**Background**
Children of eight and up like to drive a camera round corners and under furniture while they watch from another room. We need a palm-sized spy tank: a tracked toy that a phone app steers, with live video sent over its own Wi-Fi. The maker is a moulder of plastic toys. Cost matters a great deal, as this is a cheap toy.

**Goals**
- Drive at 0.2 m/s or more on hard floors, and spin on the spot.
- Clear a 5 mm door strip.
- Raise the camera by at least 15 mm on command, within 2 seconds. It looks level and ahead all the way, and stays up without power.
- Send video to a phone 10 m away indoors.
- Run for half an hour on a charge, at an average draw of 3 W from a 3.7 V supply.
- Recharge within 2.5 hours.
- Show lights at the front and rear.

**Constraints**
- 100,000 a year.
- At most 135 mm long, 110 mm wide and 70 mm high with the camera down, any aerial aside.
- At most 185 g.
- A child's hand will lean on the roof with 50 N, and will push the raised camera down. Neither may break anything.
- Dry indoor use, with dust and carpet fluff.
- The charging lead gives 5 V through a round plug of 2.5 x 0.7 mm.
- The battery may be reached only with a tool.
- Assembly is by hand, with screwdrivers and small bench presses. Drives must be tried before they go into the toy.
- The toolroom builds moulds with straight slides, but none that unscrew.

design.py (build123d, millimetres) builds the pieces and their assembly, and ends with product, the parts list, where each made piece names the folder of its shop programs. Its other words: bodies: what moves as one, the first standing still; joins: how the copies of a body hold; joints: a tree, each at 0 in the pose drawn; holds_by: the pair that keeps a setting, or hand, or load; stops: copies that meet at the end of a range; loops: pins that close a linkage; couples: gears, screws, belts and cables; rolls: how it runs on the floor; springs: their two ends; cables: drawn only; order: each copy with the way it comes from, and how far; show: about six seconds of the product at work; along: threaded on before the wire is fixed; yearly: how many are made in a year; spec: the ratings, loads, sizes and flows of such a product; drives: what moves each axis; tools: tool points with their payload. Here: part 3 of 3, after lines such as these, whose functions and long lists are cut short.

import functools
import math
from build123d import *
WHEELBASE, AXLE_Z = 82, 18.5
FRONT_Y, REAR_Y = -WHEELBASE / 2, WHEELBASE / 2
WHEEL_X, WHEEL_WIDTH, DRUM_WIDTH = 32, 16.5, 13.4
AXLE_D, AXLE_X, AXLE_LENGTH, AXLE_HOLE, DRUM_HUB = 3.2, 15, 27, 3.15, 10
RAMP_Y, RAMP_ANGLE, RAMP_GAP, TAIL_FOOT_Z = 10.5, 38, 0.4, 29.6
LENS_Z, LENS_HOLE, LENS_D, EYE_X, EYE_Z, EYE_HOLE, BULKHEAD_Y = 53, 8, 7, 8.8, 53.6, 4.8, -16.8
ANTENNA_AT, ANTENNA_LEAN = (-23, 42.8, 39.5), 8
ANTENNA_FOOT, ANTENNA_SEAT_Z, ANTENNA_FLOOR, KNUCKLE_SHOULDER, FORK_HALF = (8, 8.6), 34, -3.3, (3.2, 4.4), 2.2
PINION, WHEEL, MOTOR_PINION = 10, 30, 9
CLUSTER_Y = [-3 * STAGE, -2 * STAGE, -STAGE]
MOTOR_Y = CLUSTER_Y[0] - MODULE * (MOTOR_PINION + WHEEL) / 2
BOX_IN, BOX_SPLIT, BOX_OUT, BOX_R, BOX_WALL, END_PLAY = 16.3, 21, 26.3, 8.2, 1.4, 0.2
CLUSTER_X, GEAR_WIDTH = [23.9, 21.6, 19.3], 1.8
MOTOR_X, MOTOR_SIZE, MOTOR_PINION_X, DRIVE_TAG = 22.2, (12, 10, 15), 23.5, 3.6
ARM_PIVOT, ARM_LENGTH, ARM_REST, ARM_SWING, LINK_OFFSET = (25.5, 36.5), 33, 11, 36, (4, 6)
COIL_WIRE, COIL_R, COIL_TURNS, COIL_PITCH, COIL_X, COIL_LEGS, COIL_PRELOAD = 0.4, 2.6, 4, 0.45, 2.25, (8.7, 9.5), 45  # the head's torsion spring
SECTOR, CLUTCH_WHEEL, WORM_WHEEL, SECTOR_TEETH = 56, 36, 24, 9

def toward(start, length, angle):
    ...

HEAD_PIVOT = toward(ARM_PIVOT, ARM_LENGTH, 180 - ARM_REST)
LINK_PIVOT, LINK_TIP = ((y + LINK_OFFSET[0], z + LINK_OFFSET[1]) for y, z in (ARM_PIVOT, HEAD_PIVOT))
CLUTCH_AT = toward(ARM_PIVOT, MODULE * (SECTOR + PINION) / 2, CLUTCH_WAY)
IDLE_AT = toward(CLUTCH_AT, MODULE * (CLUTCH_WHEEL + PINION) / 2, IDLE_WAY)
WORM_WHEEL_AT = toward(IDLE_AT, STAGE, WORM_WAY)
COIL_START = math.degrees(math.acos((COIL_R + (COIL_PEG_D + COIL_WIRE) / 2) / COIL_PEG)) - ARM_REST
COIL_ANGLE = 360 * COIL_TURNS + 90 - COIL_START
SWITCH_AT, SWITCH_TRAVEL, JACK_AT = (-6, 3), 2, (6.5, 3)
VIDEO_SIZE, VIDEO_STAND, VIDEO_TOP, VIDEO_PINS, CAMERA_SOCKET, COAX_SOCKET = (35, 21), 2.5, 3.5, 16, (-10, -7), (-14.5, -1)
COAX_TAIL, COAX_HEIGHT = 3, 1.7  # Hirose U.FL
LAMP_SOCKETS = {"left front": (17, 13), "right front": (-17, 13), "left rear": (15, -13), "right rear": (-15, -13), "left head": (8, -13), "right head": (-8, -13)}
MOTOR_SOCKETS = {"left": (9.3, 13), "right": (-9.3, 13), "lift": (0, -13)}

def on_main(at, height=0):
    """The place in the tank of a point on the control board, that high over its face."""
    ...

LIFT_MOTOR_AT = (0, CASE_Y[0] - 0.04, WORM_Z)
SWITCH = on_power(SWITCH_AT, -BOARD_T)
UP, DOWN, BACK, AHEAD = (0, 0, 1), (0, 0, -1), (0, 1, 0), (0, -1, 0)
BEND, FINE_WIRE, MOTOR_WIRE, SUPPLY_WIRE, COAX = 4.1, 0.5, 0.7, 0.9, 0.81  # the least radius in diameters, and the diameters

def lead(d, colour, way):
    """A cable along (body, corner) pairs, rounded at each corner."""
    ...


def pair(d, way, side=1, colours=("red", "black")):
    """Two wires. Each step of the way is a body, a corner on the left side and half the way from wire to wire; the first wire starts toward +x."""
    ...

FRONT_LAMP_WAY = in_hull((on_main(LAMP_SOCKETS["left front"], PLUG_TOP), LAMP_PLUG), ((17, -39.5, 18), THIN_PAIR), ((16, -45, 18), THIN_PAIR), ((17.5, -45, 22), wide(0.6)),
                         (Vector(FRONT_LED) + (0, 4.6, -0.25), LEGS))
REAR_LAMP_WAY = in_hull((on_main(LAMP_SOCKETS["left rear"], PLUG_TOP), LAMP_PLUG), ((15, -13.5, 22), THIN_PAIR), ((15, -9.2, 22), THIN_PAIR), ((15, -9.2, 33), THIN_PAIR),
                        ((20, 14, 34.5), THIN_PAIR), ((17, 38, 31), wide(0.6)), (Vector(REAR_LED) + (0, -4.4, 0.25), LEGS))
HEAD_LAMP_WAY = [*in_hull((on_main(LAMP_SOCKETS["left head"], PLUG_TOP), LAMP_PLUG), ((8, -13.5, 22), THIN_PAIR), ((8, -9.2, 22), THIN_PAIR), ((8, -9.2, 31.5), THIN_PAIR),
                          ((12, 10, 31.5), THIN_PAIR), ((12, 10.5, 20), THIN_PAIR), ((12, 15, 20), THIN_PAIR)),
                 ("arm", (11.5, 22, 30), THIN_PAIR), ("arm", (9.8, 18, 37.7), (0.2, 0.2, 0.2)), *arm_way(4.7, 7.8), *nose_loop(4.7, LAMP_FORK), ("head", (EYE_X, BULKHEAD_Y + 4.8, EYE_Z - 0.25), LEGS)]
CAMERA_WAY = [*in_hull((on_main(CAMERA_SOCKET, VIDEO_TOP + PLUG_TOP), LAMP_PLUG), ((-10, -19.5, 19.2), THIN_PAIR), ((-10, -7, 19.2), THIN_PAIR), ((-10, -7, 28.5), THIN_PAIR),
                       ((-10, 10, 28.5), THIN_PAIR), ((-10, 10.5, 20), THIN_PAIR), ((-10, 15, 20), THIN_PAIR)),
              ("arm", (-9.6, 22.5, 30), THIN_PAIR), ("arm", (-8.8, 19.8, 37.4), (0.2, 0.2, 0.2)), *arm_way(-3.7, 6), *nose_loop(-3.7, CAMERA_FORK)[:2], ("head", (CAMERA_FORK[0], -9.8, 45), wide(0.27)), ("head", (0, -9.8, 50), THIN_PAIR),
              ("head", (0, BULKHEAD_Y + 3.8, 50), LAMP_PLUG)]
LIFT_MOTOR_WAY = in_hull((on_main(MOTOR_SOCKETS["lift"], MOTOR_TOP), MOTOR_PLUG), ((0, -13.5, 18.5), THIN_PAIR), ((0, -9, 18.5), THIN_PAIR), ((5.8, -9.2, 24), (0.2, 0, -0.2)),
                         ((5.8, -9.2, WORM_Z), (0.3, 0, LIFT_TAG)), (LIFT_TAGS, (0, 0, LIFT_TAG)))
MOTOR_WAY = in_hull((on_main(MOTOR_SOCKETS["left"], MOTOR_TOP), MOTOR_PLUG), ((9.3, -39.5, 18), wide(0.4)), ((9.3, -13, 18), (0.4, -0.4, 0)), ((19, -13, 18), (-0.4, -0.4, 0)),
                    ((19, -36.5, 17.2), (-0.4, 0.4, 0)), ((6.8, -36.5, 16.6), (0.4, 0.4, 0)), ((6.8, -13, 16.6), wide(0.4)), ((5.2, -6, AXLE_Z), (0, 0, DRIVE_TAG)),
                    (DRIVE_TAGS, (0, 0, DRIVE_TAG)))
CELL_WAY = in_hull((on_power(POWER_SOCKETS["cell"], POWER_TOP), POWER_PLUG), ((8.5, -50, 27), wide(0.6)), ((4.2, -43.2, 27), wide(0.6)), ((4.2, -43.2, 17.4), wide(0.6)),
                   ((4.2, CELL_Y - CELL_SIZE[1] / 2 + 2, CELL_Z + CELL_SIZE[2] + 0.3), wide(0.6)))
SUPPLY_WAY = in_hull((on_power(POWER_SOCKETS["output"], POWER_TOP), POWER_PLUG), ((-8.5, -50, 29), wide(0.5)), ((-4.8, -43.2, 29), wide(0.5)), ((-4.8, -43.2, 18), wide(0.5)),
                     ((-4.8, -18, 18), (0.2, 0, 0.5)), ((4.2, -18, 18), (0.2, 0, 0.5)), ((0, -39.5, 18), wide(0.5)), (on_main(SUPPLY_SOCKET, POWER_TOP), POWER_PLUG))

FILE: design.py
COAX_END = Vector(on_main(COAX_SOCKET, VIDEO_TOP + COAX_HEIGHT)) - (COAX_TAIL, 0, 0)
COAX_WAY = [("hull", corner) for corner in ((*ANTENNA_AT[:2], ANTENNA_AT[2] + ANTENNA_FLOOR), (*ANTENNA_AT[:2], 30), (-25, 14, 33), (-23, -6, 31), (-23.5, -14, COAX_END.Z), COAX_END - (4, 0, 0), COAX_END)]


def made(name, material, finish):
    return {name: {"folder": name.lower().replace(" ", "_"), "material": material, "finish": finish}}


def copies(name, *numbers):
    return [f"{name}-{n}" for n in numbers]


def put(names, way=UP, travel=45):
    return {"put": names if isinstance(names, list) else [names], "from": list(way), "travel": travel}


def hinge(name, at, axis=(1, 0, 0), on="hull", **more):
    return {"name": name, "type": "hinge", "on": on, "moves": name, "at": list(at), "axis": list(axis), **more}


def gears(follows, drive, ratio, *between):
    return {"follows": follows, "drive": drive, "ratio": ratio, "between": list(between)}


SILVER, BLACK, AMBER, WHITE, NATURAL = "#a2a39f paint", "#141414 plastic", "#6e4a1c plastic", "#f0f0ea plastic", "#e4dcc0 plastic"
POM, PIN_STEEL, IDLER_STEEL, LEFT, RIGHT = "acetal (POM)", "cold-heading steel C10C", "bolt steel 23MnB4", (1, 0, 0), (-1, 0, 0)
HANDS = [("left", 1, 1), ("right", 2, -1)]  # name, copy, side
GEAR_STAGES = ["First gear", "Second gear", "Third gear"]
DRIVE_MOTOR = "brushed DC motor N20 with varistor and knurled shaft, 3.7 V, 12000 rpm at 0.25 mN m, 1 mN m stall"
LIFT_MOTOR = "brushed DC motor M20 with varistor and knurled shaft, 3.7 V, 7500 rpm at 0.1 mN m, 0.4 mN m stall"
SLIDE_SWITCH = "slide switch SS-12D00G4, 0.5 A"
STOCK_ANTENNA = "stick antenna 2.4 GHz 2 dBi with torque hinge on two stub rivets, bonded sleeve, snap-in foot and 0.81 coax pigtail"
RAMP_WAY = (0, *toward((0, 0), 1, RAMP_ANGLE))


def gearbox_steps(n, side):
    """Each gearbox is built up from its case, greased, shut and tried before it goes into the chassis."""
    out, inward = (side, 0, 0), (-side, 0, 0)
    return [{"group": f"motor {n}", "steps": [put([f"Drive motor-{n}", f"Drive rotor-{n}"]), put(f"Motor pinion-{n}", out, 10)]},
            {"group": f"axle {n}", "steps": [put(f"Axle-{n}"), put(f"Output gear-{n}", inward, 15)]},
            {"group": f"gearbox {n}", "steps": [
                put(f"Gear case-{n}"), put(copies("Gear pin", *range(3 * n - 2, 3 * n + 1)), out, 15),
                *(put(name, out, 30) for name in (f"@axle {n}", f"Third gear-{n}", f"Second gear-{n}", f"@motor {n}", f"First gear-{n}", f"Gear lid-{n}")),
                put(copies("Lid screw", 2 * n - 1, 2 * n), inward, 20), put(f"Wheel drum-{n}", out, 15)]},
            put(f"@gearbox {n}"), put(copies("Gearbox screw", n, n + 2))]


def idler_steps(n, side):
    """The pin is pressed in while the chassis is empty, so that an anvil can back its web."""
    return [put(f"Wheel drum-{n + 2}", (side, 0, 0), 15), put(f"Idler pin-{n}", (side, 0, 0), 25)]


def track_steps(n, side):
    out = (side, 0, 0)
    return [put(f"Side pod-{n}", out, 10), put(f"Track-{n}", out, 15), put(copies("Wheel face", n, n + 2), out, 10)]


product = {
    "name": "Mini Wi-Fi camera tank",
    "yearly": 100000,
    "pieces": {
        **made("Shell", "ABS", SILVER), **made("Rear cover", "ABS", SILVER), **made("Head cap", "ABS", SILVER), **made("Lift arm", "ABS", "#a2a39f plastic"),
        **made("Grille", "ABS", "#727270 paint"), **made("Chassis", "ABS", BLACK), **made("Side pod", "ABS", BLACK), **made("Turret base", "ABS", BLACK),
        **made("Head housing", "ABS", BLACK), **made("Head floor", "ABS", BLACK), **made("Lift link", POM, BLACK),
        **made("Left front lens", "PS", AMBER), **made("Right front lens", "PS", AMBER), **made("Left rear lens", "PS", AMBER), **made("Right rear lens", "PS", AMBER),
        **made("Wheel drum", "ABS", BLACK), **made("Wheel face", "ABS", BLACK), **made("Track", "TPE", "#2a2b2d rubber"),
        **made("Gear case", "PA6", "#3c3c3c plastic"), **made("Gear lid", "PA6", "#3c3c3c plastic"),
        **made("Motor pinion", POM, WHITE), **made("First gear", "PA6", NATURAL), **made("Second gear", POM, WHITE), **made("Third gear", "PA6", NATURAL),
        **made("Output gear", POM, WHITE), **made("Left lift case", "ABS", "#3c3c3c plastic"), **made("Right lift case", "ABS", "#3c3c3c plastic"),
        **made("Worm", POM, WHITE), **made("Worm wheel", "PA6", NATURAL), **made("Lift gear", POM, WHITE), **made("Clutch wheel", "PA6", NATURAL),
        **made("Clutch pinion", POM, WHITE), **made("Clutch collar", POM, WHITE),
        **made("Axle", PIN_STEEL, "nickel"), **made("Idler pin", IDLER_STEEL, "nickel"), **made("Pivot pin", PIN_STEEL, "nickel"),
        **made("Head pin", PIN_STEEL, "nickel"), **made("Link pin", PIN_STEEL, "nickel"), **made("Gear pin", PIN_STEEL, "nickel"), **made("Lift gear pin", PIN_STEEL, "nickel"),
        **made("Clutch spring", "stainless steel 304", "stainless steel"), **made("Head spring", "stainless steel 304", "stainless steel"),
        **made("Control board", "FR4", "green plastic"), **made("Power board", "FR4", "green plastic"),
        "Drive motor": {"bought": DRIVE_MOTOR, "finish": "zinc steel", "material": "steel", "grams": 4},
        "Drive rotor": {"bought": DRIVE_MOTOR, "finish": "steel", "material": "steel", "grams": 2},
        "Lift motor": {"bought": LIFT_MOTOR, "finish": "zinc steel", "material": "steel", "grams": 2.6},
        "Lift rotor": {"bought": LIFT_MOTOR, "finish": "steel", "material": "steel", "grams": 1.2},
        "Camera": {"bought": "camera module 640 x 480, 60 degree lens, 3.3 V, with plug-in lead", "finish": BLACK, "material": "plastic", "grams": 1.5},
        "Video module": {"bought": "Wi-Fi video module 2.4 GHz, 3.3 to 5 V 0.8 W, 35 x 21", "finish": "#1d4f8c plastic", "material": "FR4", "grams": 4.5},
        "Antenna base": {"bought": STOCK_ANTENNA, "finish": BLACK, "material": "plastic", "grams": 0.5},
        "Antenna sleeve": {"bought": STOCK_ANTENNA, "finish": BLACK, "material": "plastic", "grams": 2.5},
        "Cell": {"bought": "lithium polymer cell 752538, 3.7 V 450 mAh, with its own protection circuit and thermistor cut-out", "finish": "aluminium", "material": "pouch cell", "grams": 12},
        "Foam tape": {"bought": "double-sided foam tape 30 x 18 x 0.5", "finish": "white foam", "material": "foam", "grams": 0.1},
        "Switch": {"bought": SLIDE_SWITCH, "finish": "zinc steel", "material": "steel", "grams": 0.3},
        "Switch knob": {"bought": SLIDE_SWITCH, "finish": BLACK, "material": "plastic", "grams": 0.05},
        "Charging socket": {"bought": "DC socket 2.5 x 0.7, upright, 5 V 0.5 A", "finish": BLACK, "material": "plastic", "grams": 0.4},
        "Socket": {"bought": "header Molex PicoBlade 53047-0210, 2 poles", "finish": NATURAL, "material": "PA6", "grams": 0.06},
        "Plug": {"bought": "plug Molex PicoBlade 51021-0200, 2 poles", "finish": WHITE, "material": "PA6", "grams": 0.04},
        "Camera plug": {"bought": "plug Molex PicoBlade 51021-0400, 4 poles", "finish": WHITE, "material": "PA6", "grams": 0.06},
        "Coax plug": {"bought": "plug Hirose U.FL-LP-040", "finish": "brass", "material": "brass", "grams": 0.05},
        "Motor socket": {"bought": "header JST B2B-ZR, 2 poles, 1 A", "finish": NATURAL, "material": "PA6", "grams": 0.08},
        "Motor plug": {"bought": "plug JST ZHR-2, 2 poles, 1 A", "finish": WHITE, "material": "PA6", "grams": 0.05},
        "Power socket": {"bought": "header JST B2B-PH-K, 2 poles, 2 A", "finish": NATURAL, "material": "PA6", "grams": 0.15},
        "Power plug": {"bought": "plug JST PHR-2, 2 poles, 2 A", "finish": WHITE, "material": "PA6", "grams": 0.1},
        "LED": {"bought": "LED 3", "finish": "#e8e6d8 plastic"},
        "Hull screw": {"bought": "TAPPING 2x7"}, "Gearbox screw": {"bought": "TAPPING 2x7"}, "Cover screw": {"bought": "TAPPING 2x10"},
        "Case screw": {"bought": "TAPPING 1.7x10"}, "Lid screw": {"bought": "TAPPING 1.7x10"}, "Head screw": {"bought": "TAPPING 1.7x6"}, "Board screw": {"bought": "TAPPING 1.7x6"},
    },
    "bodies": {
        "hull": ["Chassis-1"],
        **{f"{hand} wheel": [f"{name}-{n}" for name in ("Axle", "Output gear", "Wheel drum", "Wheel face")] for hand, n, side in HANDS},
        **{f"{hand} idler": [f"Wheel drum-{n + 2}", f"Wheel face-{n + 2}"] for hand, n, side in HANDS},
        **{f"{hand} {gear.lower()}": [f"{gear}-{n}"] for hand, n, side in HANDS for gear in GEAR_STAGES},
        **{f"{hand} rotor": [f"Drive rotor-{n}", f"Motor pinion-{n}"] for hand, n, side in HANDS},
        "arm": ["Lift arm-1", "Head pin-1"],
        "link": ["Lift link-1", "Link pin-1", "Head spring-1"],
        "head": ["Head floor-1", "Head housing-1", "Head cap-1", "Camera-1", "LED-5", "LED-6", "Head screw-1", "Head screw-2"],
        "clutch": ["Clutch pinion-1", "Clutch wheel-1", "Clutch spring-1", "Clutch collar-1"],  # the wheel ratchets over the pinion's detents under overload
        "lift gear": ["Lift gear-1"],
        "worm wheel": ["Worm wheel-1"],
        "lift rotor": ["Lift rotor-1", "Worm-1"],
        "antenna": ["Antenna sleeve-1"],
        "switch": ["Switch knob-1"],
    },
    "joins": [
        *([f"{a}-{n}", f"{b}-{n}", "press"] for n in (1, 2) for a, b in (("Output gear", "Axle"), ("Wheel drum", "Axle"), ("Motor pinion", "Drive rotor"))),
        *([f"Wheel face-{n}", f"Wheel drum-{n}", "glue"] for n in (1, 2, 3, 4)),
        *([f"{name}-{n}", "Chassis-1", how] for n in (1, 2) for name, how in (("Idler pin", "press"), ("Side pod", "glue"))),
        *(join for n, name in enumerate(("Left front", "Right front", "Left rear", "Right rear"), 1)
          for join in ([f"{name} lens-1", "Shell-1", "glue"], [f"LED-{n}", f"{name} lens-1", "glue"])),
        ["Grille-1", "Shell-1", "glue"], ["Turret base-1", "Rear cover-1", "glue"],
        *([name, "Head housing-1", "glue"] for name in ("Camera-1", "LED-5", "LED-6")),
        ["Head pin-1", "Lift arm-1", "press"], ["Link pin-1", "Lift link-1", "press"], ["Worm-1", "Lift rotor-1", "press"], ["Clutch collar-1", "Clutch pinion-1", "press"],
        *([pin, "Left lift case-1", "press"] for pin in copies("Pivot pin", 1, 2) + copies("Lift gear pin", 1, 2, 3)),
        *([f"Gear pin-{n}", f"Gear case-{(n + 2) // 3}", "press"] for n in range(1, 7)),
        ["Antenna base-1", "Shell-1", "snap"],
        ["Foam tape-1", "Chassis-1", "glue"], ["Cell-1", "Foam tape-1", "glue"],  # by the tape's own adhesive
        ["Switch-1", "Power board-1", "solder"], ["Charging socket-1", "Power board-1", "solder"], ["Video module-1", "Control board-1", "solder"],
        *(join for socket, plug, places in (("Socket", "Plug", LAMP_SOCKETS), ("Motor socket", "Motor plug", MOTOR_SOCKETS)) for n in range(1, len(places) + 1)
          for join in ([f"{socket}-{n}", "Control board-1", "solder"], [f"{plug}-{n}", f"{socket}-{n}", "press"])),
        ["Camera plug-1", "Video module-1", "press"], ["Coax plug-1", "Video module-1", "press"],
        *(join for n, name in enumerate(("Control", "Power", "Power"), 1)
          for join in ([f"Power socket-{n}", f"{name} board-1", "solder"], [f"Power plug-{n}", f"Power socket-{n}", "press"])),
    ],

    "joints": [
        *(hinge(f"{hand} {name}", (side * x, y, AXLE_Z)) for hand, n, side in HANDS for name, x, y in (
            ("wheel", BOX_OUT, REAR_Y), ("idler", WHEEL_X + DRUM_HUB / 2, FRONT_Y), ("rotor", MOTOR_X, REAR_Y + MOTOR_Y),
            *((gear.lower(), x, REAR_Y + y) for gear, x, y in zip(GEAR_STAGES, CLUSTER_X, CLUSTER_Y)))),
        hinge("arm", (0, *ARM_PIVOT), RIGHT, range=[0, ARM_SWING]),
        hinge("head", (0, *HEAD_PIVOT), RIGHT, on="arm"),
        hinge("link", (0, *LINK_PIVOT), RIGHT),
        hinge("clutch", (0, *CLUTCH_AT), RIGHT), hinge("lift gear", (0, *IDLE_AT), RIGHT), hinge("worm wheel", (0, *WORM_WHEEL_AT), RIGHT),
        hinge("lift rotor", LIFT_MOTOR_AT, AHEAD),
        hinge("antenna", ANTENNA_AT, RIGHT, range=[0, 90], holds_by=["Antenna base-1", "Antenna sleeve-1"]),
        {"name": "switch", "type": "slide", "on": "hull", "moves": "switch", "at": list(SWITCH), "axis": list(RIGHT), "range": [0, SWITCH_TRAVEL], "holds_by": ["Switch-1", "Switch knob-1"]},
    ],
    "loops": [{"between": ["link", "head"], "at": [0, *LINK_TIP], "axis": list(RIGHT)}],
    "stops": [{"joint": "arm", "at": ARM_SWING, "between": ["Lift arm-1", "Left lift case-1"]}, {"joint": "arm", "at": 0, "between": ["Head floor-1", "Shell-1"]},
              *({"joint": "antenna", "at": at, "between": ["Antenna sleeve-1", "Antenna base-1"]} for at in (0, 90)),
              *({"joint": "switch", "at": at, "between": ["Switch knob-1", "Switch-1"]} for at in (0, SWITCH_TRAVEL))],
    "springs": [{"copy": "Head spring-1", "from": ["link", [COIL_X, *toward(toward(LINK_TIP, COIL_R, COIL_START), COIL_LEGS[0], COIL_START - 90)]],
                 "to": ["head", [COIL_X + COIL_PITCH * COIL_ANGLE / 360, LINK_TIP[0] - COIL_LEGS[1], LINK_TIP[1] + COIL_R]]}],
    "couples": [
        *(couple for hand, n, side in HANDS for couple in (
            gears(f"{hand} third gear", f"{hand} wheel", -WHEEL / PINION, f"Third gear-{n}", f"Output gear-{n}"),
            gears(f"{hand} second gear", f"{hand} third gear", -WHEEL / PINION, f"Second gear-{n}", f"Third gear-{n}"),
            gears(f"{hand} first gear", f"{hand} second gear", -WHEEL / PINION, f"First gear-{n}", f"Second gear-{n}"),
            gears(f"{hand} rotor", f"{hand} first gear", -WHEEL / MOTOR_PINION, f"Motor pinion-{n}", f"First gear-{n}"),
            {"follows": f"{hand} idler", "drive": f"{hand} wheel", "between": [f"Wheel drum-{n + 2}", f"Wheel drum-{n}"], "belt": f"Track-{n}"})),
        gears("clutch", "arm", -SECTOR / PINION, "Clutch pinion-1", "Lift arm-1"),
        gears("lift gear", "clutch", -CLUTCH_WHEEL / PINION, "Lift gear-1", "Clutch wheel-1"),
        gears("worm wheel", "lift gear", -WHEEL / PINION, "Worm wheel-1", "Lift gear-1"),
        gears("lift rotor", "worm wheel", WORM_WHEEL, "Worm-1", "Worm wheel-1"),
    ],
    # Tracks: 0.25 mN m x 90 x 0.65 at 133 rpm, or 0.25 m/s. Lift: 0.1 mN m x 1451 x 0.2, a stroke in 1.2 s; the clutch slips at about 55 mN m at the arm.
    "drives": [*({"joint": f"{hand} wheel", "by": [f"Drive motor-{n}", f"Drive rotor-{n}"], "rated": 0.014, "peak": 0.05, "speed": 800} for hand, n, side in HANDS),
               {"joint": "arm", "by": ["Lift motor-1", "Lift rotor-1"], "rated": 0.025, "peak": 0.05, "speed": 31}],
    "tools": [{"on": "Camera-1", "at": [0, BULKHEAD_Y - 5.6, LENS_Z], "payload_kg": 0}],
    "rolls": {"along": list(AHEAD), "wheels": [[f"{hand} wheel", f"Wheel drum-{n}"] for hand, n, side in HANDS]},  # it runs on the tracks that these drums drive
    # Rails. Cell, 3.7 V, 1.8 A at most: through a resettable fuse and two MOSFETs, whose gates the slide switch works, to the control board.
    # Charger BQ21040: 5 V from the socket through a Schottky diode, 0.27 A into the cell; it shuts off above 6.7 V and bears 30 V.
    # On the cell's rail: three MOSFET bridges of 4 A (track motors 0.4 A at stall, lift motor 0.3 A) and the six lamps (10 mA each, switched by Q1),
    # each motor and lamp on its own plug. Every gate has its own line and is held off in a reset; the controller leaves dead time and brakes before it reverses.
    # A shunt of 1 ohm under each track's bridge keeps even an unbraked reversal to 0.73 A; a motor that has drawn over 0.3 A for two seconds is stopped.
    # 4.3 V, 0.3 A from a cell down to 2.5 V (boost stage MT3608): the CH32V003 controller, and the video module, which feeds the camera through its lead
    # and the antenna through the coax.
    "cables": [
        *pair(SUPPLY_WIRE, CELL_WAY), *pair(SUPPLY_WIRE, SUPPLY_WAY), *pair(FINE_WIRE, LIFT_MOTOR_WAY),
        *(wire for hand, n, side in HANDS for d, way in ((MOTOR_WIRE, MOTOR_WAY), (FINE_WIRE, REAR_LAMP_WAY), (FINE_WIRE, FRONT_LAMP_WAY), (FINE_WIRE, HEAD_LAMP_WAY))
          for wire in pair(d, way, side)),
        *pair(FINE_WIRE, CAMERA_WAY, colours=("red", "white")),
        lead(COAX, "grey", COAX_WAY),
    ],
    "order": [
        put("Chassis-1"), *idler_steps(1, 1), *idler_steps(2, -1), *gearbox_steps(1, 1), *gearbox_steps(2, -1), put("Foam tape-1"), put("Cell-1"),
        {"group": "power", "steps": [put("Power board-1"), put(["Switch-1", "Switch knob-1"], DOWN, 10), put("Charging socket-1", DOWN, 10), put(copies("Power socket", 2, 3), UP, 10)]},
        put("@power"), put(copies("Board screw", 3, 4)), put(copies("Power plug", 2, 3)),
        {"group": "arm", "steps": [put("Lift arm-1"), put("Head pin-1", LEFT, 25)]},
        {"group": "link", "steps": [put("Lift link-1"), put("Link pin-1", LEFT, 15), put("Head spring-1", LEFT, 10)]},
        {"group": "face", "steps": [put("Head housing-1"), put("Camera-1", BACK, 45), put(copies("LED", 5, 6), BACK, 45)]},
        {"group": "head", "steps": [put("Head floor-1"), put("@arm"), put("@link"), put("@face"), put("Head cap-1"), put(copies("Head screw", 1, 2), DOWN, 15)]},
        {"group": "clutch", "steps": [put("Clutch pinion-1"), *(put(name, RIGHT, 12) for name in ("Clutch wheel-1", "Clutch spring-1", "Clutch collar-1"))]},
        {"group": "worm motor", "steps": [put(["Lift motor-1", "Lift rotor-1"]), put("Worm-1", BACK, 12)]},
        # The whole lift is built up on the left half of its case, which lies flat under the press
        {"group": "lift", "steps": [put("Left lift case-1"), put(copies("Lift gear pin", 1, 2, 3) + copies("Pivot pin", 1, 2), RIGHT, 20), put("@head", RIGHT, 40),
                                    *(put(name, RIGHT, 20) for name in ("@clutch", "Worm wheel-1", "Lift gear-1")),
                                    {"put": ["@worm motor"], "path": [[-20, 0, 0]]}, put("Right lift case-1", RIGHT, 30), put(copies("Case screw", 1, 2), RIGHT, 20)]},
        {"group": "fairing", "steps": [put("Rear cover-1"), put("Turret base-1", DOWN, 25)]},
        *({"group": f"lamp {n}", "steps": [put(f"{name} lens-1"), put(f"LED-{n}", (0, way, 0), 10)]}
          for n, (name, way) in enumerate((("Left front", 1), ("Right front", 1), ("Left rear", -1), ("Right rear", -1)), 1)),
        {"group": "control", "steps": [put("Control board-1"), put(copies("Socket", *range(1, 7)) + copies("Motor socket", 1, 2, 3) + ["Power socket-1"], DOWN, 10),
                                       put("Video module-1", DOWN, 10)]},
        {"group": "top", "steps": [
            put("Shell-1"), put("Grille-1", AHEAD, 10),
            *({"put": [f"@lamp {n}"], "path": [[0, way * 5, 0], [0, 0, -25]]} for n, way in ((1, 1), (2, 1), (3, -1), (4, -1))),
            put("@lift"), put("@fairing", RAMP_WAY), put(copies("Cover screw", 1, 2), DOWN), put(["Antenna base-1", "Antenna sleeve-1"], UP, 30),
            put("@control", DOWN), put(copies("Board screw", 1, 2), DOWN), put(copies("Plug", *range(1, 7)) + ["Motor plug-3", "Camera plug-1", "Coax plug-1"], DOWN, 20),
            put(["Motor plug-1", "Motor plug-2", "Power plug-1"], DOWN, 20)]},  # from the chassis, which lies nose to nose with it
        put("@top"), put(copies("Hull screw", 1, 2, 3, 4), DOWN), *track_steps(1, 1), *track_steps(2, -1),
    ],
    "show": [{"light": True, "move": {"roll": 120}, "seconds": 1.2}, {"move": {"arm": ARM_SWING}, "seconds": 1.3}, {"move": {"roll": -40}, "seconds": 1.4},
             {"move": {"arm": 0}, "seconds": 1.3}, {"move": {"antenna": 90}, "seconds": 0.6}, {"move": {"antenna": 0}, "seconds": 0.6}],
    "spec": {"size": [97, 120, None], "grams": 165, "volts": 3.7, "watts": 3, "run_hours": 0.5},
}
